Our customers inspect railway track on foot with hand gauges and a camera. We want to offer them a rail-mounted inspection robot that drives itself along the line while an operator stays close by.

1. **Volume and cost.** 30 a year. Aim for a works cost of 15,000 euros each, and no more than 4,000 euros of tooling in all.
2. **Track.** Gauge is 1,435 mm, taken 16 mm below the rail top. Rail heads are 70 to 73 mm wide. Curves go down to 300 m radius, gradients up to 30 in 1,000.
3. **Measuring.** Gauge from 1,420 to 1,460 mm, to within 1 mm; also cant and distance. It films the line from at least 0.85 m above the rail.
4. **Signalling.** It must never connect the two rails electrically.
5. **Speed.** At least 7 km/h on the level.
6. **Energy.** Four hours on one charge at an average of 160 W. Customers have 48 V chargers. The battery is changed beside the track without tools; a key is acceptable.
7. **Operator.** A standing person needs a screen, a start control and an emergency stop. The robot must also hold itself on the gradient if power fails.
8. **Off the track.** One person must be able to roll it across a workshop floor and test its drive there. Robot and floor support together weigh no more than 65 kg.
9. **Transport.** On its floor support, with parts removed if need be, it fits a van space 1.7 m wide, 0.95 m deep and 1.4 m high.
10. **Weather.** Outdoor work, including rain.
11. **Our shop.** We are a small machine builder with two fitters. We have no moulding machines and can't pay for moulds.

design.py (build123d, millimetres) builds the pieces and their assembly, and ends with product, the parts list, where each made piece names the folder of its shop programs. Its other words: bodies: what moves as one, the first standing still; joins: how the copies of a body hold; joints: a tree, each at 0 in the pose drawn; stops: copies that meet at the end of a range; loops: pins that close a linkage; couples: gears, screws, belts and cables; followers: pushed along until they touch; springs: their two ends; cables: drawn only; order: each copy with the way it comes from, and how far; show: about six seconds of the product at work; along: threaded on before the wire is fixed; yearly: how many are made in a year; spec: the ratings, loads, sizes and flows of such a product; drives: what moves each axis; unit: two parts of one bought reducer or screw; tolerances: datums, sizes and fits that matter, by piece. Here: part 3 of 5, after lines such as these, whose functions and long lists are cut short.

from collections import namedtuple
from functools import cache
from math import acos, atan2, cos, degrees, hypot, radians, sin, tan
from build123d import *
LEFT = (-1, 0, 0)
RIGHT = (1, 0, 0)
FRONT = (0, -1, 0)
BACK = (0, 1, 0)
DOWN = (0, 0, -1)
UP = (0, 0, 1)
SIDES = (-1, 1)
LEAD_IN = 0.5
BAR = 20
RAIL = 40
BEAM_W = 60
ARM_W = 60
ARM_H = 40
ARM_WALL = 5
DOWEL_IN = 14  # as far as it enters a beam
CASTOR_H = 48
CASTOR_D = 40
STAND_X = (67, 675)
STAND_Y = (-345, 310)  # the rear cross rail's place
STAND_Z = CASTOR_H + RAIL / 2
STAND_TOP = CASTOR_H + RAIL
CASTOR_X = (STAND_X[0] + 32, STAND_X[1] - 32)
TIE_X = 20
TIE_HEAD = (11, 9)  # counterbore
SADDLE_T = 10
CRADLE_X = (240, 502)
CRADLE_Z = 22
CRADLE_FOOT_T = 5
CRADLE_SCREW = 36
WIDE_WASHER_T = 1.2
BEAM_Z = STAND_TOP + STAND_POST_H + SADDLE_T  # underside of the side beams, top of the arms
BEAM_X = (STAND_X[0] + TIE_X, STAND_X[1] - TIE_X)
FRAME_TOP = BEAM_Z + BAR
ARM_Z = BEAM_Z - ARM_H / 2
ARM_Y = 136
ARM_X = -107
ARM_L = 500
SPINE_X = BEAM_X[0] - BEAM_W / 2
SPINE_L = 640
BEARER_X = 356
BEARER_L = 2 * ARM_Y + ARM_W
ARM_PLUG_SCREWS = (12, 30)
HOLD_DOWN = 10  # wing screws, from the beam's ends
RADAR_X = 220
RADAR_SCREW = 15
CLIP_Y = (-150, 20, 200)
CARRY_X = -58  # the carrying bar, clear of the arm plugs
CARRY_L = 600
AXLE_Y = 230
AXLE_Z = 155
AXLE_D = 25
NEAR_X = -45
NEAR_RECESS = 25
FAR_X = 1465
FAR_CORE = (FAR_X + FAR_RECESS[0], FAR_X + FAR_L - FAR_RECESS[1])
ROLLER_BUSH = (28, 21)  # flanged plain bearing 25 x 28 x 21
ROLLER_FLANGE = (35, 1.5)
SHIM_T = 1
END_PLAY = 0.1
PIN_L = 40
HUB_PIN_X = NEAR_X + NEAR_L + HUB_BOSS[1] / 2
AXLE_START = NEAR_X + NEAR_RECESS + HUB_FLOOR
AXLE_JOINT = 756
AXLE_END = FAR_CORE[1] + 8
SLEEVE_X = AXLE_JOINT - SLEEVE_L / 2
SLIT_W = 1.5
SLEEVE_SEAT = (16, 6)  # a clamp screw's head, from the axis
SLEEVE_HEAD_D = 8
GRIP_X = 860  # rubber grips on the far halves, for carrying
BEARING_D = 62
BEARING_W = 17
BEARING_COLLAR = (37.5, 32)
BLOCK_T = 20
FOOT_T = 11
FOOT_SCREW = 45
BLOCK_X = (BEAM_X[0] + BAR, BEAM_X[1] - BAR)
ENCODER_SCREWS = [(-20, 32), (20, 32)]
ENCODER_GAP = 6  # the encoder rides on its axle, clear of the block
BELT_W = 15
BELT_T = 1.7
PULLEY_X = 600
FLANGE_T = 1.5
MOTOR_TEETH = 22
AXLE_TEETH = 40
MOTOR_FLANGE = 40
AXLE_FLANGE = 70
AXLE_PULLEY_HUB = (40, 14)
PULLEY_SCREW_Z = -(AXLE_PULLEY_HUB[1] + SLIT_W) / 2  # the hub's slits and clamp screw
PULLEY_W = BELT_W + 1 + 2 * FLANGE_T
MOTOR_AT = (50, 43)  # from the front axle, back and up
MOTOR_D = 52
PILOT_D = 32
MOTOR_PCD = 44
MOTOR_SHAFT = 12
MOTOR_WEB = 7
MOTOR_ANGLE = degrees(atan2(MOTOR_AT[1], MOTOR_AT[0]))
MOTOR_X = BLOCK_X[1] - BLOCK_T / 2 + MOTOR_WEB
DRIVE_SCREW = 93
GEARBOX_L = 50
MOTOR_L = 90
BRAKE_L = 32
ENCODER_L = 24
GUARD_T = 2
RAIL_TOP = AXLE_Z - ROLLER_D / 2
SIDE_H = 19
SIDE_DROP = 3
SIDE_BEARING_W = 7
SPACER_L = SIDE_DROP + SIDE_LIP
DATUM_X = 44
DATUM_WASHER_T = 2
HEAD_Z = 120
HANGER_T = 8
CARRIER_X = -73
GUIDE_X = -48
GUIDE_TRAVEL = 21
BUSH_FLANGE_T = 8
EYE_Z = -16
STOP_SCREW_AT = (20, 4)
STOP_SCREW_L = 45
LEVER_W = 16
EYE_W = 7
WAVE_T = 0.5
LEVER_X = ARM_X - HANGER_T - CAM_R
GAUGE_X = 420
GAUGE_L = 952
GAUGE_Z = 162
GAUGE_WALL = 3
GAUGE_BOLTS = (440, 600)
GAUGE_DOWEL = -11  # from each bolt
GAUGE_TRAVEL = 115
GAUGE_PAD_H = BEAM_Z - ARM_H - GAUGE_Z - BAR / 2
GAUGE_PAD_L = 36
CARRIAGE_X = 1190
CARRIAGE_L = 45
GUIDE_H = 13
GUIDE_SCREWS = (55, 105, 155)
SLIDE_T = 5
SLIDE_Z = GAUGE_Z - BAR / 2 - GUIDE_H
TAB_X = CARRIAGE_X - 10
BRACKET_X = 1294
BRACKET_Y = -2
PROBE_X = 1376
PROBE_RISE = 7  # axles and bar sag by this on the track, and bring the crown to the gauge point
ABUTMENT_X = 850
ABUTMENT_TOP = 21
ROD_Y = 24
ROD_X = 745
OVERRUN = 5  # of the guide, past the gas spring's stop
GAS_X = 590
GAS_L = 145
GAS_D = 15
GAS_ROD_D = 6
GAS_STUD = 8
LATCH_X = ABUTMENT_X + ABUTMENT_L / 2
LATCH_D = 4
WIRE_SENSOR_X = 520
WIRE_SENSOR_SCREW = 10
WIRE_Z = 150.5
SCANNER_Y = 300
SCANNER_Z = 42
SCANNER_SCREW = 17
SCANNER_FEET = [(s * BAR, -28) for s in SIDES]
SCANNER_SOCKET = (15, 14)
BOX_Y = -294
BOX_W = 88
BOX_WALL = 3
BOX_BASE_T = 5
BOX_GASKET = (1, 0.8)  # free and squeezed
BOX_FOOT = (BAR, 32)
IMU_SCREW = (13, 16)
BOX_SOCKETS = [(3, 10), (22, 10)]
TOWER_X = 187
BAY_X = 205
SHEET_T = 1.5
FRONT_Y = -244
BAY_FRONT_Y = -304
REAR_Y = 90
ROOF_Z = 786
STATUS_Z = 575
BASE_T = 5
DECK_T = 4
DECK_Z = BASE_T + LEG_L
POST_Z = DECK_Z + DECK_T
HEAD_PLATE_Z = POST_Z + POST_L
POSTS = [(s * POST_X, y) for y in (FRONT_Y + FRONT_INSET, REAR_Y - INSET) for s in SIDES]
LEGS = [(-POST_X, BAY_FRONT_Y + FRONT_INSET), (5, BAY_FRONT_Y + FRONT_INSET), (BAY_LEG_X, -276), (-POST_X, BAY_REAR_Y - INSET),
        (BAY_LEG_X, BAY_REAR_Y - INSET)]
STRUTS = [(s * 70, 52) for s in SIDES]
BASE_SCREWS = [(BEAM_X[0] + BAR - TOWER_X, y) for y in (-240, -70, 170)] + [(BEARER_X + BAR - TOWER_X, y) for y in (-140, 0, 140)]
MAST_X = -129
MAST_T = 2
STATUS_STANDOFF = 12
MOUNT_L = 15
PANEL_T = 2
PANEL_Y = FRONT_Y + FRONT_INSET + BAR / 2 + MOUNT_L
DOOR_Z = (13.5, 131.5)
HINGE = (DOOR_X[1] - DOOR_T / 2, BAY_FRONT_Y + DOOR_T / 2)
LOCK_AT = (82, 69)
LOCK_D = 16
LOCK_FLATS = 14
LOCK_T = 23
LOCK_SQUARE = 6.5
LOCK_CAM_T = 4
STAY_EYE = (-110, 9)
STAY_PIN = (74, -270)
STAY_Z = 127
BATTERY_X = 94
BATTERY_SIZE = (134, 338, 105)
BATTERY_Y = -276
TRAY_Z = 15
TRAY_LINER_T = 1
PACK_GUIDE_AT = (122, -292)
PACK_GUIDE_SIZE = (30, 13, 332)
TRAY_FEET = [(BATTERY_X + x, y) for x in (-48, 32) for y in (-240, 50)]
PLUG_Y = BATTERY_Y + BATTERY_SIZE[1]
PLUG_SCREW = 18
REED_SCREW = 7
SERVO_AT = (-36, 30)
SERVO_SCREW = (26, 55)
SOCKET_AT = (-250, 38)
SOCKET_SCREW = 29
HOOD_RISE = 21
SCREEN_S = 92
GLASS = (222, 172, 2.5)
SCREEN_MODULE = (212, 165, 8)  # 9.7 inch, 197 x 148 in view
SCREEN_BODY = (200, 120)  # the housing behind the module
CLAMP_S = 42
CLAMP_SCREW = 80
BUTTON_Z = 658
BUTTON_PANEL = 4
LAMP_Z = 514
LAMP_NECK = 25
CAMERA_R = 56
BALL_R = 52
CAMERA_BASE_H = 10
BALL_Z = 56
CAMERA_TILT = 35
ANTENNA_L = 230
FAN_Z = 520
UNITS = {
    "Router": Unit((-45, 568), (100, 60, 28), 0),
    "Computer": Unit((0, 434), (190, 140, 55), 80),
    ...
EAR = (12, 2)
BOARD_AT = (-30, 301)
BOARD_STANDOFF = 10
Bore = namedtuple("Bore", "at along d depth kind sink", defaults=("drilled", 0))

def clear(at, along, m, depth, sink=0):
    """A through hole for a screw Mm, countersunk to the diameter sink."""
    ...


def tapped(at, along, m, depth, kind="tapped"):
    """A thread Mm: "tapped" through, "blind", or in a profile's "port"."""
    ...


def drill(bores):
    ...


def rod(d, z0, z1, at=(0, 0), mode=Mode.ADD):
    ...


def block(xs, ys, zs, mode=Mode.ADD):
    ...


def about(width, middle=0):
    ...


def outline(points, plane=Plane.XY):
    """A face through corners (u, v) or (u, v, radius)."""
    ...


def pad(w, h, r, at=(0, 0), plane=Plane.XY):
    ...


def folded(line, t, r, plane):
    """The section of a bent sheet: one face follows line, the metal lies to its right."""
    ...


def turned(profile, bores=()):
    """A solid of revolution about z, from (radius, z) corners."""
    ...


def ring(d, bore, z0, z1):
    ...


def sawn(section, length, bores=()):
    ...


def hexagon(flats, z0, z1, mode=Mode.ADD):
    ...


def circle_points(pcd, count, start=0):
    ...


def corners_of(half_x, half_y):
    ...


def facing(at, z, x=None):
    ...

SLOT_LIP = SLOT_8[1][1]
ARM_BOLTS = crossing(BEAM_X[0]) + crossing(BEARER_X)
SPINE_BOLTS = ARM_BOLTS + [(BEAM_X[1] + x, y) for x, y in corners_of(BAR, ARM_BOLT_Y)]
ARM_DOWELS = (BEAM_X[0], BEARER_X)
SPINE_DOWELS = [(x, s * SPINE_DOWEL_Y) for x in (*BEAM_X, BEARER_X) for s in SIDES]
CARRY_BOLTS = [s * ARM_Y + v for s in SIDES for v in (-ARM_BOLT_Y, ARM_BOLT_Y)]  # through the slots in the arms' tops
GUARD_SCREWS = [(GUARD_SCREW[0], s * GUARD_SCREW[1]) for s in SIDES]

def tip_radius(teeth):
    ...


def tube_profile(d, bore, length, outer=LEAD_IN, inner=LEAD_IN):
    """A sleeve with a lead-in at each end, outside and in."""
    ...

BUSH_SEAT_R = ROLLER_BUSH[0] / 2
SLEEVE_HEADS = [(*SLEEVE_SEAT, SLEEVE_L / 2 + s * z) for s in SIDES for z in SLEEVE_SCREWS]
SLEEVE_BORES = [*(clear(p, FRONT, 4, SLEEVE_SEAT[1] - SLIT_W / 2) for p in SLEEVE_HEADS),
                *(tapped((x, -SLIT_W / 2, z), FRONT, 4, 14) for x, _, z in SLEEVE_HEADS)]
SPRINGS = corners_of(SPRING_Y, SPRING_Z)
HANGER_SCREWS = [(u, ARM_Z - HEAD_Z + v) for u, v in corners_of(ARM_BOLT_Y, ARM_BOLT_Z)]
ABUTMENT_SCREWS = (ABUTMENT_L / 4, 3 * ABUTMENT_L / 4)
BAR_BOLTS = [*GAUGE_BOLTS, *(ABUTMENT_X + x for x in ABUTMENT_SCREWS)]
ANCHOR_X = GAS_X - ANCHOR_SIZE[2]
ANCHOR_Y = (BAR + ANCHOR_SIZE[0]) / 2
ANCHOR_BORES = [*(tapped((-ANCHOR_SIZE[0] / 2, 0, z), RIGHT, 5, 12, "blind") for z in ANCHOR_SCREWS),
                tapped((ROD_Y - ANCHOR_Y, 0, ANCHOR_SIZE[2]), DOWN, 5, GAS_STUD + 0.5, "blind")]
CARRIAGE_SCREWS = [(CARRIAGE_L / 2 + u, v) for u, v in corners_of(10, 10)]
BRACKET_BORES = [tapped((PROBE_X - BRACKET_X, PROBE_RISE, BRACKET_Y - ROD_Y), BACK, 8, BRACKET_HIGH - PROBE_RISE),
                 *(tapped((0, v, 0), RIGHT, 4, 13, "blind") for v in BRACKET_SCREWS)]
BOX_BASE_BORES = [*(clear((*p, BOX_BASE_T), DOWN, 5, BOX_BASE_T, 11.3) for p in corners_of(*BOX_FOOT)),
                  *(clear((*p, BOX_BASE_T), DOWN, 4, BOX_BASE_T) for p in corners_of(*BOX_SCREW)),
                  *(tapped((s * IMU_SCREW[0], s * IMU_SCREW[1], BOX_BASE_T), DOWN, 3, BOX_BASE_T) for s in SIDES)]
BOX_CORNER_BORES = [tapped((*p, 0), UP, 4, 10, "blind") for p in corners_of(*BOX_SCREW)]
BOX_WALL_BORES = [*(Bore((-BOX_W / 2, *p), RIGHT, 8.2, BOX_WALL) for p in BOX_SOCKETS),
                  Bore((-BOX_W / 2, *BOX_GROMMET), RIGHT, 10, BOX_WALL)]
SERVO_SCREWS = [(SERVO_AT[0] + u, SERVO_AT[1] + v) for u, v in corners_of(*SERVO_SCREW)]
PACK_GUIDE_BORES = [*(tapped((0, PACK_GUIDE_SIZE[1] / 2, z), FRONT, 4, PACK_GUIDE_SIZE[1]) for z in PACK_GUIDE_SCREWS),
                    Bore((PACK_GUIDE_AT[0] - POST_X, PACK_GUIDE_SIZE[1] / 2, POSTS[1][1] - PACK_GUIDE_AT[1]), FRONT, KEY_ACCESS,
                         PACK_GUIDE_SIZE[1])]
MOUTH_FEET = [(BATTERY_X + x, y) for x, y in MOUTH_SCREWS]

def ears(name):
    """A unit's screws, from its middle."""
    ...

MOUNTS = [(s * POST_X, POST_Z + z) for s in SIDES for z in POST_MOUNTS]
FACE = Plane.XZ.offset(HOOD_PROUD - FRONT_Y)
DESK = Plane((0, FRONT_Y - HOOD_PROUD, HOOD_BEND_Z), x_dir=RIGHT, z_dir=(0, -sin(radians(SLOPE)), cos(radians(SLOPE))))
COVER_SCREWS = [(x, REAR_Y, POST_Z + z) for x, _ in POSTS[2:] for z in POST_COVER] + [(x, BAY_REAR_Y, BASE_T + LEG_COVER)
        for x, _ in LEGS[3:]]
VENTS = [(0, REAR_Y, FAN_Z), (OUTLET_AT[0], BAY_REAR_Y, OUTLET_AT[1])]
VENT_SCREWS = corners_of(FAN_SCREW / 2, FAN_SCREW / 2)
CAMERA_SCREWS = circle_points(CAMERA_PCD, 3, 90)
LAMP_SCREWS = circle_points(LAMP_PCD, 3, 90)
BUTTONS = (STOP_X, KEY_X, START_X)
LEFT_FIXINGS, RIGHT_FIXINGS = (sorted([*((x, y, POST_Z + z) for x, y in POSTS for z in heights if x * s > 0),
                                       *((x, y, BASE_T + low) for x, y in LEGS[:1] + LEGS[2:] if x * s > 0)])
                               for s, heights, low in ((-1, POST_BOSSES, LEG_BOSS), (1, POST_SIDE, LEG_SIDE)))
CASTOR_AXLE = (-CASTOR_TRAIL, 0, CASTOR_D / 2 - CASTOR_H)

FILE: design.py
def make_castor_fork():
    x, _, z = CASTOR_AXLE
    with BuildPart() as part:
        rod(30, -7, -4.8)
        for s in SIDES:
            extrude(outline([(10, -4.8), (x + 4, z - 9, 4), (x - 5, z - 6, 4), (x - 6, -4.8)], Plane.XZ.offset(s * 11)),
                    1, both=True)
        extrude(outline([(-13, -4.8), (-29, -4.8), (-37, -19), (-48, -17), (-48, -19), (-36, -21.5), (-28, -7), (-13, -7)],
                        Plane.XZ), 10, both=True)
        with Locations(CASTOR_AXLE):
            Cylinder(3, 28, rotation=(90, 0, 0))
        rod(8.1, -8, 0, mode=Mode.SUBTRACT)
    return part.part


def make_castor_wheel():
    r = CASTOR_D / 2
    return turned([(3.04, -9.8), (6, -9.8), (6, -6), (14, -6), (14, -8.5), (r, -8.5, 4), (r, 8.5, 4), (14, 8.5), (14, 6), (6, 6),
                   (6, 9.8), (3.04, 9.8)])


RACE = [(17, 5), (23, 5), (23, 12), (17, 12)]
BEARING_COLLAR_BORES = [tapped((BEARING_COLLAR[0] / 2, 0, BEARING_COLLAR[1] - 5), LEFT, 6, 8)]


def make_axle_bearing_outer():
    # The balls and the spherical seat are drawn as a rib in a groove
    groove = [(r + 0.03, z + (0.03 if z > BEARING_W / 2 else -0.03)) for r, z in RACE[::-1]]
    return turned([(groove[0][0], 0), *tube_profile(BEARING_D, AXLE_D, BEARING_W, 0.3)[:4], (groove[0][0], BEARING_W), *groove])


def make_axle_bearing_inner():
    """Its eccentric collar locks it to the axle."""
    r, (collar, end) = RACE[0][0], BEARING_COLLAR
    return turned([(AXLE_D / 2, 1), (r, 1), *RACE, (r, BEARING_W + 1.5), (collar / 2, BEARING_W + 1.5), (collar / 2, end),
                   (AXLE_D / 2, end)], BEARING_COLLAR_BORES)


def make_roller_bush():
    (flange, t), length = ROLLER_FLANGE, ROLLER_BUSH[1]
    r, b = BUSH_SEAT_R + 0.04, AXLE_D / 2 + 0.025
    return turned([(b, t), (flange / 2, t), (flange / 2, 0), (r, 0), (r, t - length + LEAD_IN), (r - LEAD_IN, t - length),
                   (b, t - length)])


GAS_GUIDE = GAS_L - 13
GAS_TIP = ROD_X - GAS_X


def make_gas_spring_body():
    bore, stud = (GAS_ROD_D + 0.06) / 2, 2.5
    return turned([(0, -GAS_STUD), (stud, -GAS_STUD), (stud, 0), (GAS_D / 2, 0, 2), (GAS_D / 2, GAS_L, 1), (bore, GAS_L),
                   (bore, GAS_GUIDE), (6.03, GAS_GUIDE), (6.03, 6), (0, 6)])


def make_gas_spring_rod():
    """Its piston meets the end of the body when the slide is right out."""
    piston, r, stud = GAS_GUIDE - GAUGE_TRAVEL, GAS_ROD_D / 2, 2.5
    return turned([(0, piston - 6), (6, piston - 6), (6, piston), (r, piston), (r, GAS_TIP), (stud, GAS_TIP),
                   (stud, GAS_TIP + GAS_STUD), (0, GAS_TIP + GAS_STUD)])


def pulley(teeth, flange, bore, hub, screws):
    with BuildPart() as part:
        with BuildSketch():
            Circle(tip_radius(teeth))
            with PolarLocations(tip_radius(teeth) - 0.5, teeth):
                Circle(1.55, mode=Mode.SUBTRACT)
        extrude(amount=PULLEY_W)
        for z in (0, PULLEY_W - FLANGE_T):
            rod(flange, z, z + FLANGE_T)
        if hub:
            rod(hub[0], -hub[1], 0)
        rod(bore, -PULLEY_W, PULLEY_W, mode=Mode.SUBTRACT)
        drill(screws)
    return part.part


SHAFT_FLAT = 5
PULLEY_HEAD = (*SLEEVE_SEAT, PULLEY_SCREW_Z)
AXLE_PULLEY_BORES = [clear(PULLEY_HEAD, FRONT, 4, SLEEVE_SEAT[1] - SLIT_W / 2),
                     tapped((SLEEVE_SEAT[0], -SLIT_W / 2, PULLEY_SCREW_Z), FRONT, 4, 14)]
MOTOR_PULLEY_BORES = [tapped((-17, 0, PULLEY_W / 2), RIGHT, 5, 12)]


def make_axle_pulley():
    """One half of its hub is slit free as a jaw; it clamps the axle, which stays undrilled where it bends most."""
    d, length = AXLE_PULLEY_HUB
    with BuildPart() as part:
        add(pulley(AXLE_TEETH, AXLE_FLANGE, AXLE_D, AXLE_PULLEY_HUB, AXLE_PULLEY_BORES))
        block((0, d), about(SLIT_W), (-length, 0), Mode.SUBTRACT)
        block((-d, d), (0, d), (-SLIT_W, 0), Mode.SUBTRACT)
        drill([Bore(PULLEY_HEAD, BACK, SLEEVE_HEAD_D, d / 2)])
    return part.part


def make_motor_pulley():
    return pulley(MOTOR_TEETH, MOTOR_FLANGE, MOTOR_SHAFT, None, MOTOR_PULLEY_BORES)


def make_belt():
    # Its back lies on the tips of the pulleys and its teeth are left out
    big, small, span = tip_radius(AXLE_TEETH), tip_radius(MOTOR_TEETH), hypot(*MOTOR_AT)
    wrap = acos((big - small) / span)
    with BuildPart() as part:
        for more, mode in ((BELT_T, Mode.ADD), (0, Mode.SUBTRACT)):
            a, b = ([(x + (r + more) * cos(wrap), s * (r + more) * sin(wrap)) for s in SIDES]
                    for x, r in ((0, big), (span, small)))
            with BuildSketch():
                with BuildLine():
                    ThreePointArc(a[0], (-big - more, 0), a[1])
                    Line(a[1], b[1])
                    ThreePointArc(b[1], (span + small + more, 0), b[0])
                    Line(b[0], a[0])
                make_face()
            extrude(amount=BELT_W, dir=UP, mode=mode)
    return part.part


GEARBOX_BORES = [tapped((*p, 0), UP, 4, 8) for p in circle_points(MOTOR_PCD, 4, MOTOR_ANGLE + 45)]
MOTOR_END = GEARBOX_L + MOTOR_L
BRAKE_END = MOTOR_END + BRAKE_L
MOTOR_PLUGS = {"power": MOTOR_END - 16, "brake": MOTOR_END + BRAKE_L / 2, "encoder": BRAKE_END + ENCODER_L / 2}


def make_gearbox_case():
    r = MOTOR_D / 2
    return turned([(6.03, -3), (PILOT_D / 2, -3), (PILOT_D / 2, 0), (r, 0), (r, GEARBOX_L), (20, GEARBOX_L), (20, 20),
                   (6.03, 20)], GEARBOX_BORES)


def make_gearbox_output():
    with BuildPart() as part:
        rod(MOTOR_SHAFT, PULLEY_X - MOTOR_X, 20)
        rod(39, 20, 32)
        block((-MOTOR_SHAFT, -SHAFT_FLAT), about(MOTOR_SHAFT), (PULLEY_X - MOTOR_X, -10), Mode.SUBTRACT)
    return part.part


def make_gearbox_sun():
    return ring(18, 8, 32.5, 46)


def motor_can(d, z0, z1, plug, cavity=None):
    with BuildPart() as part:
        rod(d, z0, z1)
        block((0, MOTOR_D / 2 + 4), about(14), about(14, MOTOR_PLUGS[plug]))
        rod(8.06, z0, min(z1, BRAKE_END + ENCODER_L - 4), mode=Mode.SUBTRACT)
        if cavity:
            rod(cavity, z0 + 8, z1 - 8, mode=Mode.SUBTRACT)
    return part.part


def make_motor_stator():
    return motor_can(MOTOR_D, GEARBOX_L, MOTOR_END, "power", 29)


def make_motor_rotor():
    with BuildPart() as part:
        rod(8, 33, BRAKE_END + ENCODER_L - 6)
        rod(28, GEARBOX_L + 8.1, MOTOR_END - 8.1)
    return part.part


def make_motor_brake():
    """Its hand lever latches over, and frees the drive so that a dead robot can be pushed."""
    # The lever is drawn in one with the brake
    middle = MOTOR_PLUGS["brake"]
    with BuildPart() as part:
        add(motor_can(48, MOTOR_END, BRAKE_END, "brake"))
        block(about(8), (20, 54), about(4, middle))
        with Locations((0, 58, middle)):
            Sphere(7)
    return part.part


def make_motor_encoder():
    return motor_can(44, BRAKE_END, BRAKE_END + ENCODER_L, "encoder")


ENCODER_T = 24
ENCODER_BOSS = (42, 1)  # carries the tether
TETHER_T = 0.3
TETHER_RING = (50, 36)
TETHER_LEG_W = 10
TETHER_FOOT = (28, 36)  # heel and toe, from the axis
ENCODER_HUB_BORES = [tapped((17, 0, ENCODER_T + 5), LEFT, 4, 6)]


def make_axle_encoder():
    with BuildPart() as part:
        rod(58, ENCODER_BOSS[1], ENCODER_T)
        rod(ENCODER_BOSS[0], 0, ENCODER_BOSS[1])
        block((-36, 0), about(12), about(12, 14))
        rod(34.1, 0, ENCODER_T, mode=Mode.SUBTRACT)
    return part.part


def make_encoder_tether():
    """Spring sheet with two cranked legs: it keeps the encoder from turning, and gives as the axle tilts in its bearing."""
    (heel, toe), low = TETHER_FOOT, TETHER_T - ENCODER_GAP
    with BuildPart() as part:
        for x, _ in ENCODER_SCREWS:
            leg = folded([(0, 0), (heel, 0), (heel, low), (toe, low)], TETHER_T, 2 * TETHER_T, Plane.YZ.offset(x))
            extrude(leg, TETHER_LEG_W / 2, both=True)
        rod(TETHER_RING[0], -TETHER_T, 0)
        rod(TETHER_RING[1], -TETHER_T, 0, mode=Mode.SUBTRACT)
        drill([clear((*p, low), DOWN, 3, TETHER_T) for p in ENCODER_SCREWS])
    return part.part


def make_axle_encoder_hub():
    return turned([(AXLE_D / 2, 1), (17, 1), (17, ENCODER_T + 10), (AXLE_D / 2, ENCODER_T + 10)], ENCODER_HUB_BORES)


CARRIAGE_BORES = [tapped((*p, -GUIDE_H), UP, 3, 4) for p in CARRIAGE_SCREWS]
GUIDE_SEAT = -4.5


def make_guide_rail():
    """With a stop at each end."""
    end = CARRIAGE_L + GAUGE_TRAVEL + OVERRUN
    with BuildPart() as part:
        block((-10, end + 10), about(12), (-8, 0))
        for x in (-5, end):
            block((x, x + 5), about(18), (-8, -2))
        drill([Bore((x, 0, -8), UP, d, depth) for x in GUIDE_SCREWS for d, depth in ((3.5, 8), (6, 8 + GUIDE_SEAT))])
    return part.part


def make_guide_carriage():
    with BuildPart() as part:
        block((0, CARRIAGE_L), about(27), (-GUIDE_H, -3))
        block((0, CARRIAGE_L), about(12.06), (-8.03, 0), Mode.SUBTRACT)
        drill(CARRIAGE_BORES)
    return part.part


def make_plunger_body():
    with BuildPart() as part:
        rod(8, -14, 0)
        hexagon(10, 0, 6)
        rod(LATCH_D + 0.05, -14, 6, mode=Mode.SUBTRACT)
    return part.part


def make_plunger_pin():
    return turned([(0, -ABUTMENT_TOP), (LATCH_D / 2 - 0.5, -ABUTMENT_TOP), (LATCH_D / 2, 0.5 - ABUTMENT_TOP), (LATCH_D / 2, 6),
                   (5, 6), (5, 13), (8, 15), (8, 20, 2), (0, 20)])


LOCK_CORE_BORES = [tapped((0, 0, -LOCK_T - LOCK_CAM_T), UP, 4, 9)]


def make_lock_barrel():
    """Two flats keep it from turning in the door."""
    with BuildPart() as part:
        revolve(outline([(5.03, 2), (9.5, 2), (10.5, 0), (LOCK_D / 2, 0), (LOCK_D / 2, 0.5 - LOCK_T), (5.03, 0.5 - LOCK_T)],
                        Plane.XZ), Axis.Z)
        for s in SIDES:
            block((s * LOCK_FLATS / 2, s * LOCK_D), about(LOCK_D), (-LOCK_T, 0), Mode.SUBTRACT)
    return part.part


def make_lock_core():
    with BuildPart() as part:
        rod(10, -LOCK_T, 2)
        block(about(LOCK_SQUARE), about(LOCK_SQUARE), (-LOCK_T - LOCK_CAM_T, -LOCK_T))
        block(about(1.5), about(7), (-6, 2), Mode.SUBTRACT)
        drill(LOCK_CORE_BORES)
    return part.part


# ---------------------------------------------------------------- bought electrics

TERMINALS = {"Router": ["supply", "computer", "camera", "scanner", "antenna 1", "antenna 2"],
             "Computer": ["supply", "router", "screen", "board", "drive", "sensors"],
             "Safety relay": ["drive", "feedback", "supply", "coil", "board", "start", "stop"],
             "Precharge relay": ["out", "in", "contactor", "coil"],
             "Converter 24 V": ["plus", "minus", "plus on", "minus on", "board", "relay", "key", "key on"],
             "Converter 12 V": ["plus", "minus", "computer", "router", "key"],
             "Contactor": ["out", "in", "charge out", "charge in", "mirror", "coil"],
             "Fuse holder": ["in", "drive", "converters"]}
TERMINAL_H = 6


def terminal_grid(name):
    """Where the plugs stand on a unit's back, in two rows."""
    (w, h, _), names = UNITS[name].size, TERMINALS[name]
    count = (len(names) + 1) // 2
    spots = [((k // 2 + 0.5) / count - 0.5, k % 2 / 2 - 0.25) for k in range(len(names))]
    return {n: (a * w, b * h) if w > h else (b * w, a * h) for n, (a, b) in zip(names, spots)}


def make_unit(name):
    """Its ears are screwed down from the rear cover's side."""
    w, h, deep = UNITS[name].size
    with BuildPart() as part:
        extrude(pad(w, h, 3), deep)
        for u in {u for u, _ in ears(name)}:
            extrude(pad(EAR[0], h + 2 * EAR[0], 2, (u, 0)), EAR[1])
        if name == "Computer":
            with GridLocations(0, 10, 1, 5):
                block(about(w), about(5), (deep - 12, deep), Mode.SUBTRACT)
        for u, v in terminal_grid(name).values():
            block(about(10, u), about(10, v), (deep, deep + TERMINAL_H))
        drill([clear((*p, 0), UP, 4, EAR[1]) for p in ears(name)])
    return part.part


SERVO_H = 38
SERVO_EAR = 3
SERVO_PLUGS = {"plus": (-16, 34), "minus": (16, 34), "bus": (-16, 0), "torque off": (16, 0),
               "motor": (16, -34), "encoder": (-16, -34)}


def make_servo_drive():
    with BuildPart() as part:
        extrude(pad(2 * SERVO_SCREW[0] + 12, 2 * SERVO_SCREW[1] + 12, 3), SERVO_EAR)
        extrude(pad(2 * SERVO_SCREW[0] + 12, 2 * SERVO_SCREW[1] - 12, 3), SERVO_H)
        for u, v in SERVO_PLUGS.values():
            block(about(14, u), about(14, v), (SERVO_H, SERVO_H + TERMINAL_H))
        drill([clear((*p, 0), UP, 4, SERVO_EAR) for p in corners_of(*SERVO_SCREW)])
    return part.part


PLUG_FLOAT = 0.6


def make_battery():
    """A bar to hook the fingers round in its front; a chamfered nose, and a socket with floating contacts, in its back."""
    w, deep, h = BATTERY_SIZE
    with BuildPart() as part:
        extrude(pad(w, h, 4, (0, h / 2), Plane.XZ), deep, BACK)
        chamfer(faces().sort_by(Axis.Y)[-1].edges(), 3)
        extrude(pad(96, 64, 8, (0, h / 2), Plane.XZ), 38, BACK, mode=Mode.SUBTRACT)
        extrude(pad(10, 14, 4, (9, h / 2 + 17), Plane.YZ), 48, both=True)
        block(about(30 + 2 * PLUG_FLOAT), (deep - 10.5, deep), about(12 + 2 * PLUG_FLOAT, 14 - TRAY_LINER_T), Mode.SUBTRACT)
    return part.part


BATTERY_PLUG_BORES = [tapped((s * PLUG_SCREW, 12, 0), UP, 4, 8) for s in SIDES]


def make_battery_plug():
    with BuildPart() as part:
        block(about(50), (0, 24), (0, 28))
        block(about(30), (-10, 0), (8, 20))
        drill(BATTERY_PLUG_BORES)
    return part.part


def sensor(size, bores):
    with BuildPart() as part:
        extrude(pad(*size[:2], 2), size[2])
        drill(bores)
    return part.part


RADAR_SIZE = (46, 32, 18)
RADAR_BORES = [tapped((s * RADAR_SCREW, 0, 0), UP, 4, 12) for s in SIDES]
WIRE_SENSOR_SIZE = (36, 36, 28)
WIRE_SENSOR_BORES = [tapped((s * WIRE_SENSOR_SCREW, 0, 0), UP, 5, 11) for s in SIDES]
IMU_SIZE = (36, 42, 21)
IMU_BORES = [clear((s * IMU_SCREW[0], s * IMU_SCREW[1], 0), UP, 3, 21) for s in SIDES]
REED_SIZE = (24, 10, 7)
REED_BORES = [clear((s * REED_SCREW, 0, 0), UP, 3, 7) for s in SIDES]
SCANNER_BORES = [tapped((s * SCANNER_SCREW, 0, 0), UP, 4, 8) for s in SIDES]
SOCKET_BORES = [tapped((0, s * SOCKET_SCREW, 0), UP, 4, 7) for s in SIDES]
SOCKET_T = 7
SOCKET_IN = 10
PLUG_L = 48


def make_scanner():
    with BuildPart() as part:
        extrude(pad(46, 50, 4), 30)
        rod(36, 30, 60)
        rod(SCANNER_SOCKET[0], -SCANNER_SOCKET[1], 0)
        drill(SCANNER_BORES)
    return part.part


def make_box_socket():
    with BuildPart() as part:
        rod(8, -7, 8)
        hexagon(10, 0, 2.5)
        rod(5.5, 3, 8, mode=Mode.SUBTRACT)
    return part.part


def make_socket_cap():
    return turned([(0, 9), (5, 9), (5, 2.5), (3.97, 2.5), (3.97, 8), (0, 8)])


def make_tower_socket():
    with BuildPart() as part:
        extrude(pad(28, 72, 3), SOCKET_T)
        extrude(pad(23, 41, 3), -SOCKET_IN)
        drill(SOCKET_BORES)
    return part.part


def make_tower_plug():
    # Its pins and locking lever are left out
    return sawn(pad(26, 72, 3), PLUG_L - SOCKET_T)


FAN_T = 25
FAN_BORES = [tapped((*p, 0), UP, 4, FAN_T) for p in VENT_SCREWS]


def make_fan():
    with BuildPart() as part:
        with BuildSketch():
            RectangleRounded(80, 80, 4)
            Circle(38, mode=Mode.SUBTRACT)
            Circle(16)
            with PolarLocations(26, 7):
                Rectangle(26, 2)
        extrude(amount=FAN_T)
        drill(FAN_BORES)
    return part.part


SCREEN_DEPTH = HOOD_RISE + SHEET_T
SCREEN_BORES = [tapped((*p, -SCREEN_DEPTH), UP, 4, 8) for p in corners_of(CLAMP_SCREW, CLAMP_S)]


def make_touchscreen():
    with BuildPart() as part:
        extrude(pad(*GLASS[:2], 3), -GLASS[2])
        extrude(pad(*SCREEN_MODULE[:2], 2), -SCREEN_MODULE[2])
        extrude(pad(*SCREEN_BODY, 2), -SCREEN_DEPTH)
        drill(SCREEN_BORES)
    return part.part

BUTTON_IN = 16
BLOCK_IN = 46


def operator(head):
    """A 22 mm panel operator; z = 0 is the panel's face."""
    return turned([(0, -BUTTON_IN), (11, -BUTTON_IN), (11, 0), *head])


def make_stop_button():
    return operator([(14.5, 0), (14.5, 5), (11, 5), (11, 12), (20, 12), (20, 22, 3), (0, 24)])


def make_start_button():
    return operator([(15, 0), (15, 10, 1.5), (12, 10), (12, 14, 1.5), (0, 14)])


def make_key_switch():
    return operator([(15, 0), (15, 8, 2), (11, 8), (11, 14, 1), (6, 14), (6, 6), (0, 6)])


def make_key_cylinder():
    with BuildPart() as part:
        rod(12, 6, 15)
        block(about(1.6), about(8), (9, 15), Mode.SUBTRACT)
    return part.part


def make_contact_block():
    """Its ring nut screws onto the operator and clamps the hood."""
    with BuildPart() as part:
        rod(28, -BUTTON_IN - 2, -BUTTON_PANEL)
        block(about(20), about(20), (-BLOCK_IN, -BUTTON_IN - 2))
        rod(22, -BUTTON_IN - 1, 0, mode=Mode.SUBTRACT)
    return part.part


LAMP_IN = 24
LENS_R = 19
LAMP_BORES = [tapped((*p, 0), UP, 4, 9) for p in LAMP_SCREWS]


def make_lamp_body():
    return turned([(0, -LAMP_IN), (LAMP_NECK / 2, -LAMP_IN), (LAMP_NECK / 2, 0), (42, 0), (42, 5, 2.5), (32, 6), (32, 15, 2),
                   (27, 15), (LENS_R + 2, 14), (LENS_R - 1, 14), (LENS_R - 1, 13), (LENS_R, 13), (LENS_R, 1), (0, 1)], LAMP_BORES)


def make_lamp_reflector():
    return turned([(0, 1), (LENS_R, 1), (LENS_R, 11), (LENS_R - 1, 11), (13, 5, 12), (5, 2), (3, 2), (3, 5, 2), (0, 5)])


def make_lamp_lens():
    return turned([(0, 11), (LENS_R, 11), (LENS_R, 13), (0, 13)])


ANTENNA_IN = 12


def make_antenna():
    return turned([(0, -ANTENNA_IN), (3, -ANTENNA_IN), (3, 0), (7.5, 0), (7.5, 45), (6.5, 75), (5.2, 90), (4.4, ANTENNA_L, 3),
                   (0, ANTENNA_L)])


CAMERA_BORES = [tapped((*p, 0), UP, 4, 8) for p in CAMERA_SCREWS]
GAZE = Plane((0, 0, 0), x_dir=RIGHT, z_dir=(0, -cos(radians(CAMERA_TILT)), sin(radians(CAMERA_TILT))))
WINDOW = (60, 32, 13)
WINDOW_DEPTH = 38


def make_camera_base():
    return turned([(0, 0), (CAMERA_R, 0), (CAMERA_R, CAMERA_BASE_H), (32, CAMERA_BASE_H), (32, 2), (0, 2)], CAMERA_BORES)


def make_camera_turret():
    """About the ball's centre; open in front and over the top."""
    floor = CAMERA_BASE_H - BALL_Z
    with BuildPart() as part:
        revolve(outline([(0, 2 - BALL_Z), (31.95, 2 - BALL_Z), (31.95, floor + 0.3), (CAMERA_R, floor + 0.3),
                         (CAMERA_R, CAMERA_R, CAMERA_R - 0.5), (0, CAMERA_R)], Plane.XZ), Axis.Z)
        Sphere(BALL_R + 0.5, mode=Mode.SUBTRACT)
        extrude(pad(76, 100, 26, (0, 46), Plane.XZ.offset(-14)), 2 * CAMERA_R, FRONT, mode=Mode.SUBTRACT)
        Cylinder(5.03, 2 * BALL_R + 4, rotation=(0, 90, 0), mode=Mode.SUBTRACT)
    return part.part


def make_camera_ball():
    with BuildPart() as part:
        Sphere(BALL_R, rotation=(0, 90, 0))
        Cylinder(5, 2 * BALL_R + 3.9, rotation=(0, 90, 0))
        extrude(pad(*WINDOW, plane=GAZE.offset(WINDOW_DEPTH)), BALL_R, mode=Mode.SUBTRACT)
    return part.part


def make_camera_window():
    with BuildPart() as part:
        Sphere(BALL_R, rotation=(0, 90, 0))
        extrude(pad(*WINDOW, plane=GAZE.offset(WINDOW_DEPTH)), BALL_R, mode=Mode.INTERSECT)
    return part.part


# ---------------------------------------------------------------- where each copy stands

TOWER = Location((TOWER_X, 0, FRAME_TOP))
PANEL = facing((0, PANEL_Y, 0), BACK, LEFT)
HEADS = [s * ARM_Y for s in SIDES]
AXLES = [s * AXLE_Y for s in SIDES]


def across(x, y, z):
    """z of the piece along +x, its y up."""
    return facing((x, y, z), RIGHT, BACK)


def along(x, y, z):
    """z of the piece along +y, its y up."""
    return facing((x, y, z), BACK, LEFT)


def up(x, y, z):
    return facing((x, y, z), UP, RIGHT)


def down(x, y, z):
    return facing((x, y, z), DOWN, RIGHT)


def in_tower(places):
    return [TOWER * p for p in places]


def screws_in(base, bores, proud=0):
    """Screws that go into these holes of the piece at base, their heads proud of the mouths."""
    return [base * facing(Vector(b.at) - Vector(b.along) * proud, -Vector(b.along)) for b in bores]


STAND_CORNERS = [(x, y) for y in STAND_Y for x in BEAM_X]
TIES = [(x + s * TIE_X, y) for x, y in STAND_CORNERS for s in SIDES]
WING_SCREWS = [(BEAM_X[0], y - s * HOLD_DOWN) for y, s in zip(STAND_Y, SIDES)]
CASTORS = [up(x, y, CASTOR_H) for y in STAND_Y for x in CASTOR_X]
CRADLE_SCREWS = [(x + s * CRADLE_SCREW, STAND_Y[0]) for x in CRADLE_X for s in SIDES]
BEAM_ENDS = [*((x, y, s) for y, s in zip(STAND_Y, SIDES) for x in BEAM_X),
             *((BEARER_X, s * BEARER_L / 2, s) for s in SIDES)]  # the bearer's caps
FRAME_BOLTS = [(x, y + v) for y in HEADS for x, v in ARM_BOLTS] + SPINE_BOLTS
BLOCKS = [facing((BLOCK_X[0] + BLOCK_T / 2, y, AXLE_Z), LEFT, FRONT)
          for y in AXLES] + [across(BLOCK_X[1] - BLOCK_T / 2, y, AXLE_Z) for y in AXLES]
BLOCK_BOLTS = [(BLOCK_X[k // 2], AXLES[k % 2] + v) for k in range(4)
               for v in (-FOOT_SCREW, DRIVE_SCREW if k == 2 else FOOT_SCREW)]
BEARINGS = [b * facing((0, 0, BLOCK_T - BEARING_W), UP, FRONT) for b in BLOCKS]
DOWELS = [*SPINE_DOWELS, *((x, y) for y in HEADS for x in ARM_DOWELS), *((x, y) for x in BLOCK_X for y in AXLES)]
MOTOR_Y = AXLES[0] + MOTOR_AT[0]
MOTOR_Z = AXLE_Z + MOTOR_AT[1]
MOTOR = across(MOTOR_X, MOTOR_Y, MOTOR_Z)
AXLE_PULLEY = across(PULLEY_X, AXLES[0], AXLE_Z)
MOTOR_PULLEY = across(PULLEY_X, MOTOR_Y, MOTOR_Z)
BELT = AXLE_PULLEY * Rot(0, 0, MOTOR_ANGLE)
ENCODER = facing((BLOCK_X[1] - BLOCK_T / 2 - ENCODER_GAP, AXLES[1], AXLE_Z), LEFT, FRONT)
ROLLERS = [*(up(x, y, RAIL_TOP) for x in (GUIDE_X, DATUM_X) for y in HEADS), up(PROBE_X, ROD_Y, RAIL_TOP + PROBE_RISE)]
SIDE_BEARINGS = [p * up(0, 0, -SPACER_L - k * SIDE_BEARING_W) for p in ROLLERS for k in (1, 2)]
LEVER_SHIFT = WAVE_T / 2
SPRING_LINES = [(y + u, HEAD_Z + v) for y in HEADS for u, v in SPRINGS]
HANGER_X = ARM_X - HANGER_T
GUIDE = up(CARRIAGE_X, 0, GAUGE_Z - BAR / 2)
ANCHOR = across(ANCHOR_X, ANCHOR_Y, GAUGE_Z)
GAS_SPRING = across(GAS_X, ROD_Y, GAUGE_Z)
BRACKET = facing((BRACKET_X, BRACKET_Y, RAIL_TOP), FRONT, RIGHT)
LATCH = up(LATCH_X, ROD_Y, GAUGE_Z + ABUTMENT_TOP)
WIRE_SENSOR = along(WIRE_SENSOR_X, BAR / 2, GAUGE_Z)
RADARS = [facing((RADAR_X, s * (ARM_Y + ARM_W / 2), ARM_Z), (0, s, 0), RIGHT) for s in SIDES]
BOX = up(BEAM_X[1], BOX_Y, FRAME_TOP)
BOX_FLOOR = BOX * up(0, 0, BOX_BASE_T)
BOX_COVER = BOX_FLOOR * up(0, 0, BOX_GASKET[1])
DOOR_LOCK = TOWER * facing((LOCK_AT[0], BAY_FRONT_Y, LOCK_AT[1]), FRONT, RIGHT)
BATTERY_PLUG = TOWER * up(BATTERY_X, PLUG_Y, TRAY_Z)
PACK_GUIDE = TOWER * along(*PACK_GUIDE_AT, DECK_Z - PACK_GUIDE_SIZE[1] / 2)
DOOR = TOWER * up(*HINGE, 0)
SCANNER_BRACKET = up(BEAM_X[1], SCANNER_Y, FRAME_TOP)
SCANNER = SCANNER_BRACKET * along(0, 0, SCANNER_Z)
STATUS = TOWER * facing((MAST_X + MAST_T - STATUS_STANDOFF, 0, STATUS_Z), LEFT, FRONT)
BOARD = TOWER * PANEL * up(*BOARD_AT, BOARD_STANDOFF)
UNIT_PLACES = {name: TOWER * PANEL * up(*unit.at, PANEL_T) for name, unit in UNITS.items()}
SOCKET = TOWER * across(BAY_X, *SOCKET_AT)
SCREEN = TOWER * DESK.location * up(0, SCREEN_S, 0)
OPERATORS = [TOWER * FACE.location * up(x, BUTTON_Z, 0) for x in BUTTONS]
LAMP = TOWER * facing((0, FRONT_Y, LAMP_Z), FRONT, RIGHT)
CAMERA = TOWER * up(0, 0, ROOF_Z)
FAN = TOWER * facing((0, REAR_Y - SHEET_T, FAN_Z), FRONT, RIGHT)
GRILLES = [TOWER * along(*p) for p in VENTS]
outward = lambda x: 1 if x > 0 else -1
NEAR_ROLLERS = [facing((NEAR_X, y, AXLE_Z), RIGHT, UP) for y in AXLES]
FAR_ROLLERS = [facing((FAR_X, y, AXLE_Z), RIGHT, UP) for y in AXLES]
ROLLER_ENDS = [facing((x, y, AXLE_Z), (s, 0, 0), UP) for y in AXLES for x, s in zip(FAR_CORE, SIDES)]
SLEEVES = [facing((SLEEVE_X, y, AXLE_Z), RIGHT, DOWN) for y in AXLES]

PLACES = {
    "Stand side rail": [along(x, STAND_Y[0] - RAIL / 2, STAND_Z) for x in STAND_X],
    "Stand cross rail": [across(STAND_X[0] + RAIL / 2, y, STAND_Z) for y in STAND_Y],
    "Stand rail screw": [facing((x - s * (RAIL / 2 - SLOT_LIP), y, STAND_Z), (s, 0, 0)) for y in STAND_Y
                         for x, s in zip(STAND_X, SIDES)],
    "Stand post": [up(*p, STAND_TOP) for p in STAND_CORNERS],
    "Saddle": [facing((x, y, BEAM_Z - SADDLE_T), UP, RIGHT if y < 0 else LEFT) for x, y in STAND_CORNERS],
    "Tie screw": [up(*p, BEAM_Z - TIE_HEAD[1]) for p in TIES],
    "Tie slot nut": [facing((x, y, STAND_TOP), UP, BACK if x in STAND_X else RIGHT) for x, y in TIES],
    "Castor slot nut": [p * down(0, 0, 0) for p in CASTORS],
    "Castor stem": CASTORS, "Castor fork": CASTORS, "Castor wheel": [p * along(*CASTOR_AXLE) for p in CASTORS],
    "Cradle": [up(x, STAND_Y[0], STAND_TOP) for x in CRADLE_X],
    "Cradle liner": [up(x, STAND_Y[0], STAND_TOP + CRADLE_Z) for x in CRADLE_X],
    "Cradle slot nut": [up(*p, STAND_TOP) for p in CRADLE_SCREWS],
    "Cradle washer": [up(*p, STAND_TOP + CRADLE_FOOT_T) for p in CRADLE_SCREWS],
    "Cradle screw": [up(*p, STAND_TOP + CRADLE_FOOT_T + WIDE_WASHER_T) for p in CRADLE_SCREWS],
    "Wing washer": [up(*p, FRAME_TOP) for p in WING_SCREWS],
    "Wing screw": [up(*p, FRAME_TOP + WIDE_WASHER_T) for p in WING_SCREWS],

    **dict.fromkeys(("Arm", "Arm plug"), [across(ARM_X, y, ARM_Z) for y in HEADS]),
    "Arm plug screw": [down(ARM_X + x, y, BEAM_Z - ARM_H) for y in HEADS for x in ARM_PLUG_SCREWS],
    "Dowel": [*(down(*p, BEAM_Z + DOWEL_IN) for p in DOWELS),
              *(up(x + GAUGE_DOWEL, 0, GAUGE_Z + BAR / 2 - GAUGE_WALL) for x in GAUGE_BOLTS)],
    "Spine": [across(SPINE_X, 0, ARM_Z)],
    "Side beam": [facing((x, STAND_Y[0], BEAM_Z + BAR / 2), BACK, way) for x, way in zip(BEAM_X, (LEFT, RIGHT))],
    "Bearer": [along(BEARER_X, -BEARER_L / 2, BEAM_Z + BAR / 2)],
    "Carrying bar": [along(CARRY_X, -CARRY_L / 2, BEAM_Z + BAR / 2)],
    "Carrying bolt": [up(CARRY_X, y, FRAME_TOP) for y in CARRY_BOLTS],
    "Carrying nut": [down(CARRY_X, y, BEAM_Z - ARM_H) for y in CARRY_BOLTS],
    "End cap": [facing((x, y, BEAM_Z + BAR / 2), (0, s, 0), RIGHT) for x, y, s in BEAM_ENDS],
    "Tube cap": [*(across(ARM_X + ARM_L, y, ARM_Z) for y in HEADS), facing((SPINE_X, 0, ARM_Z), LEFT, FRONT),
                 across(SPINE_X + SPINE_L, 0, ARM_Z)],
    "Bar cap": [facing((GAUGE_X, 0, GAUGE_Z), LEFT, FRONT), across(GAUGE_X + GAUGE_L, 0, GAUGE_Z),
                *(facing((CARRY_X, s * CARRY_L / 2, BEAM_Z + BAR / 2), (0, s, 0), RIGHT) for s in SIDES)],
    "Beam slot nut": [*(facing((*p, BEAM_Z), DOWN, BACK) for p in FRAME_BOLTS + BLOCK_BOLTS),
                      *(TOWER * facing((*p, 0), UP, BACK) for p in BASE_SCREWS),
                      *(BOX * facing((*p, 0), UP, BACK) for p in corners_of(*BOX_FOOT)),
                      *(SCANNER_BRACKET * facing((*p, 0), UP, BACK) for p in SCANNER_FEET)],
    "Cable clip": [facing((BEAM_X[1] - BEAM_W / 2, y, BEAM_Z + BAR / 2), LEFT, BACK) for y in CLIP_Y],
    "Frame bolt": [down(*p, BEAM_Z - ARM_WALL) for p in FRAME_BOLTS],
    "Radar": RADARS,
    "Radar screw": [p for base in RADARS for p in screws_in(base, RADAR_BORES, ARM_W)],

    "Bearing block": BLOCKS[:2] + BLOCKS[3:], "Drive block": BLOCKS[2:3],
    "Block screw": [down(*p, BEAM_Z - FOOT_T) for p in BLOCK_BOLTS],
    "Axle bearing outer": BEARINGS, "Axle bearing inner": BEARINGS,
    "Collar screw": [p for base in BEARINGS for p in screws_in(base, BEARING_COLLAR_BORES, -0.25)],
    "Axle half": [facing((AXLE_START, y, AXLE_Z), RIGHT, UP) for y in AXLES],
    "Far axle": [facing((AXLE_JOINT, y, AXLE_Z), RIGHT, UP) for y in AXLES],
    "Near hub": NEAR_ROLLERS, "Far hub": FAR_ROLLERS, "Near tyre": NEAR_ROLLERS, "Far tyre": FAR_ROLLERS,
    "Hub cap": [p * down(0, 0, NEAR_RECESS) for p in NEAR_ROLLERS],
    "Axle plug": [across(AXLE_END, y, AXLE_Z) for y in AXLES],
    "Axle grip": [across(GRIP_X, y, AXLE_Z) for y in AXLES],
    "Hub pin": [up(HUB_PIN_X, y, AXLE_Z - PIN_L / 2) for y in AXLES],
    "Roller bush": ROLLER_ENDS,
    "Roller shim": [p * up(0, 0, ROLLER_FLANGE[1] + END_PLAY) for p in ROLLER_ENDS],
    "Circlip": [p * up(0, 0, ROLLER_FLANGE[1] + END_PLAY + SHIM_T) for p in ROLLER_ENDS],
    "Axle sleeve": SLEEVES,
    "Sleeve screw": [p for base in SLEEVES for p in screws_in(base, SLEEVE_BORES[:len(SLEEVE_HEADS)])],
    "Axle encoder": [ENCODER], "Axle encoder hub": [ENCODER], "Encoder tether": [ENCODER],
    "Encoder screw": [ENCODER * up(*p, TETHER_T - ENCODER_GAP) for p in ENCODER_SCREWS],
    "Encoder hub screw": screws_in(ENCODER, ENCODER_HUB_BORES, 0.5),

    **dict.fromkeys(("Gearbox case", "Gearbox output", "Gearbox sun", "Motor stator", "Motor rotor", "Motor brake",
                     "Motor encoder"), [MOTOR]),
    "Motor screw": screws_in(MOTOR, GEARBOX_BORES, MOTOR_WEB),
    "Axle pulley": [AXLE_PULLEY], "Motor pulley": [MOTOR_PULLEY],
    "Axle pulley screw": screws_in(AXLE_PULLEY, AXLE_PULLEY_BORES[:1]),
    "Motor pulley screw": screws_in(MOTOR_PULLEY, MOTOR_PULLEY_BORES, -2),
    "Belt": [BELT * up(0, 0, FLANGE_T + 0.5)],
    "Nip guard": [BELT],
    "Guard screw": [BELT * down(*p, -GUARD_T) for p in GUARD_SCREWS],

    "Side roller": [p * up(0, 0, -SIDE_DROP - SIDE_H) for p in ROLLERS],
    "Side bearing outer": SIDE_BEARINGS, "Side bearing inner": SIDE_BEARINGS,
    "Roller spacer": [p * up(0, 0, -SPACER_L) for p in ROLLERS],
    "Roller screw": [p * down(0, 0, -SPACER_L - 2 * SIDE_BEARING_W) for p in ROLLERS],
    "Datum post": [up(DATUM_X, y, RAIL_TOP) for y in HEADS],
    "Datum washer": [up(DATUM_X, y, BEAM_Z) for y in HEADS],
    "Datum bolt": [up(DATUM_X, y, BEAM_Z + DATUM_WASHER_T) for y in HEADS],
    "Hanger": [across(HANGER_X, y, HEAD_Z) for y in HEADS],
    "Hanger screw": [facing((HANGER_X, y + u, HEAD_Z + v), LEFT) for y in HEADS for u, v in HANGER_SCREWS],
    "Guide bush": [across(HANGER_X - BUSH_FLANGE_T, *p) for p in SPRING_LINES],
    "Guide spring": [across(ARM_X, *p) for p in SPRING_LINES[::2]],
    "Upper spring": [across(ARM_X, *p) for p in SPRING_LINES[1::2]],
    "Guide bolt": [facing((HANGER_X - BUSH_FLANGE_T, *p), LEFT) for p in SPRING_LINES],
    "Carrier": [across(CARRIER_X, y, HEAD_Z) for y in HEADS],
    "Eye bolt": [across(LEVER_X, y, HEAD_Z + EYE_Z) for y in HEADS],
    "Eye bolt nut": [facing((CARRIER_X, y, HEAD_Z + EYE_Z), LEFT, BACK) for y in HEADS],
    "Release lever": [facing((LEVER_X, y + LEVER_SHIFT, HEAD_Z + EYE_Z), FRONT, RIGHT) for y in HEADS],
    "Lever washer": [along(LEVER_X, y + EYE_W / 2, HEAD_Z + EYE_Z) for y in HEADS],
    "Lever pin": [along(LEVER_X, y + LEVER_SHIFT - LEVER_W / 2, HEAD_Z + EYE_Z) for y in HEADS],
    "Stop screw": [facing((CARRIER_X - GUIDE_TRAVEL - STOP_SCREW_L, y + STOP_SCREW_AT[0], HEAD_Z + STOP_SCREW_AT[1]), LEFT)
                   for y in HEADS],
    "Stop nut": [facing((HANGER_X, y + STOP_SCREW_AT[0], HEAD_Z + STOP_SCREW_AT[1]), LEFT, UP) for y in HEADS],

    "Gauge bar": [across(GAUGE_X, 0, GAUGE_Z)],
    "Gauge pad": [across(x - GAUGE_PAD_L / 2, 0, GAUGE_Z + (BAR + GAUGE_PAD_H) / 2) for x in GAUGE_BOLTS],
    "Gauge bolt": [up(x, 0, BEAM_Z - ARM_H + ARM_WALL) for x in GAUGE_BOLTS],
    "Gauge nut": [down(x, 0, GAUGE_Z - BAR / 2) for x in BAR_BOLTS],
    "Guide rail": [GUIDE], "Guide carriage": [GUIDE],
    "Guide rail screw": [GUIDE * down(x, 0, GUIDE_SEAT) for x in GUIDE_SCREWS],
    "Slide plate": [up(CARRIAGE_X, 0, SLIDE_Z)],
    "Carriage screw": screws_in(GUIDE, CARRIAGE_BORES, SLIDE_T),
    "Gauge bracket": [BRACKET],
    "Bracket screw": screws_in(BRACKET, BRACKET_BORES[1:], SLIDE_T),
    "Abutment": [across(ABUTMENT_X, 0, GAUGE_Z)],
    "Abutment washer": [up(ABUTMENT_X + x, 0, GAUGE_Z + ABUTMENT_TOP) for x in ABUTMENT_SCREWS],
    "Abutment screw": [up(ABUTMENT_X + x, 0, GAUGE_Z + ABUTMENT_TOP + WIDE_WASHER_T) for x in ABUTMENT_SCREWS],
    "Gauge rod": [across(ROD_X, ROD_Y, GAUGE_Z)],
    "Gas spring body": [GAS_SPRING], "Gas spring rod": [GAS_SPRING],
    "Spring anchor": [ANCHOR],
    "Anchor screw": screws_in(ANCHOR, ANCHOR_BORES[:2], BAR),
    "Rod screw": [across(TAB_X + SLIDE_T, ROD_Y, GAUGE_Z)],
    "Wire screw": [facing((TAB_X, ROD_Y, WIRE_Z), LEFT)],
    "Plunger body": [LATCH], "Plunger pin": [LATCH],
    "Wire sensor": [WIRE_SENSOR],
    "Wire sensor screw": screws_in(WIRE_SENSOR, WIRE_SENSOR_BORES, BAR),

    "Box base": [BOX], "Box gasket": [BOX_FLOOR], "Box cover": [BOX_COVER], "Inertial unit": [BOX_FLOOR],
    "Box base screw": screws_in(BOX, BOX_BASE_BORES[:4]),
    "Box cover screw": screws_in(BOX_COVER, BOX_CORNER_BORES, BOX_BASE_T + BOX_GASKET[1]),
    "Inertial unit screw": screws_in(BOX, BOX_BASE_BORES[8:], IMU_SIZE[2]),
    "Box socket": screws_in(BOX_COVER, BOX_WALL_BORES[:2]),
    "Socket cap": screws_in(BOX_COVER, BOX_WALL_BORES[:1]),
    "Box socket nut": [BOX_COVER * across(BOX_WALL - BOX_W / 2, *p) for p in BOX_SOCKETS],
    "Grommet": screws_in(BOX_COVER, BOX_WALL_BORES[2:]),

    **dict.fromkeys(("Base plate", "Left shell", "Right shell", "Front panel", "Rear cover", "Console hood", "Console frame",
                     "Front left seal", "Front right seal", "Rear seal", "Door seal", "Hinge seal"), [TOWER]),
    "Foot seal": [TOWER * up(0, 0, BASE_T)],
    "Base screw": in_tower(up(*p, BASE_T) for p in BASE_SCREWS),
    "Leg": in_tower(up(*p, BASE_T) for p in LEGS),
    "Leg screw": in_tower(down(*p, 0) for p in LEGS),
    "Deck": [TOWER * up(0, 0, DECK_Z)],
    "Deck screw": in_tower(up(*p, POST_Z) for p in LEGS),
    "Post": in_tower(up(*p, POST_Z) for p in POSTS),
    "Post screw": in_tower(down(*p, DECK_Z) for p in POSTS),
    "Head plate": [TOWER * up(0, 0, HEAD_PLATE_Z)],
    "Head plate screw": in_tower(up(*p, HEAD_PLATE_Z + DECK_T) for p in POSTS),
    "Strut": in_tower(up(*p, HEAD_PLATE_Z + DECK_T) for p in STRUTS),
    "Strut screw": in_tower(down(*p, HEAD_PLATE_Z) for p in STRUTS),
    "Roof screw": in_tower(up(*p, ROOF_Z) for p in STRUTS),
    "Post slot nut": in_tower([*(facing((x, PANEL_Y - MOUNT_L, z), BACK, UP) for x, z in MOUNTS),
                               *(facing((x, y - SHEET_T, z), BACK, UP) for x, y, z in COVER_SCREWS),
                               *(facing((x + BAR / 2, y, z), RIGHT, UP) for x, y, z in RIGHT_FIXINGS)]),

    "Battery tray": [TOWER * up(BATTERY_X, 0, TRAY_Z)],
    "Tray standoff": in_tower(down(*p, TRAY_Z) for p in TRAY_FEET),
    "Bay mouth": [TOWER * up(BATTERY_X, 0, 0)],
    "Mouth insert": in_tower(down(*p, BASE_T) for p in MOUTH_FEET),
    "Tray screw": in_tower(down(*p, 0) for p in TRAY_FEET + MOUTH_FEET),
    "Tray liner": [TOWER * up(BATTERY_X, 0, TRAY_Z)],
    "Battery": [TOWER * up(BATTERY_X, BATTERY_Y, TRAY_Z + TRAY_LINER_T)],
    "Pack guide": [PACK_GUIDE],
    "Pack guide screw": screws_in(PACK_GUIDE, PACK_GUIDE_BORES[:2], DECK_T),
    "Battery plug": [BATTERY_PLUG],
    "Battery plug screw": screws_in(BATTERY_PLUG, BATTERY_PLUG_BORES, SHEET_T),
    "Servo drive": [TOWER * up(*SERVO_AT, BASE_T)],
    "Servo drive screw": in_tower(up(*p, BASE_T + SERVO_EAR) for p in SERVO_SCREWS),
    "Battery door": [DOOR],
    "Door pin": [DOOR, DOOR * down(0, 0, POST_Z), DOOR * down(*STAY_EYE, DOOR_Z[1])],
    "Door stay": [DOOR * facing((*STAY_EYE, STAY_Z), UP, BACK)],
    "Stay screw": [TOWER * down(*STAY_PIN, STAY_Z)],
    "Stay washer": [TOWER * down(*STAY_PIN, DECK_Z)],
    "Stay nut": [TOWER * up(*STAY_PIN, POST_Z)],
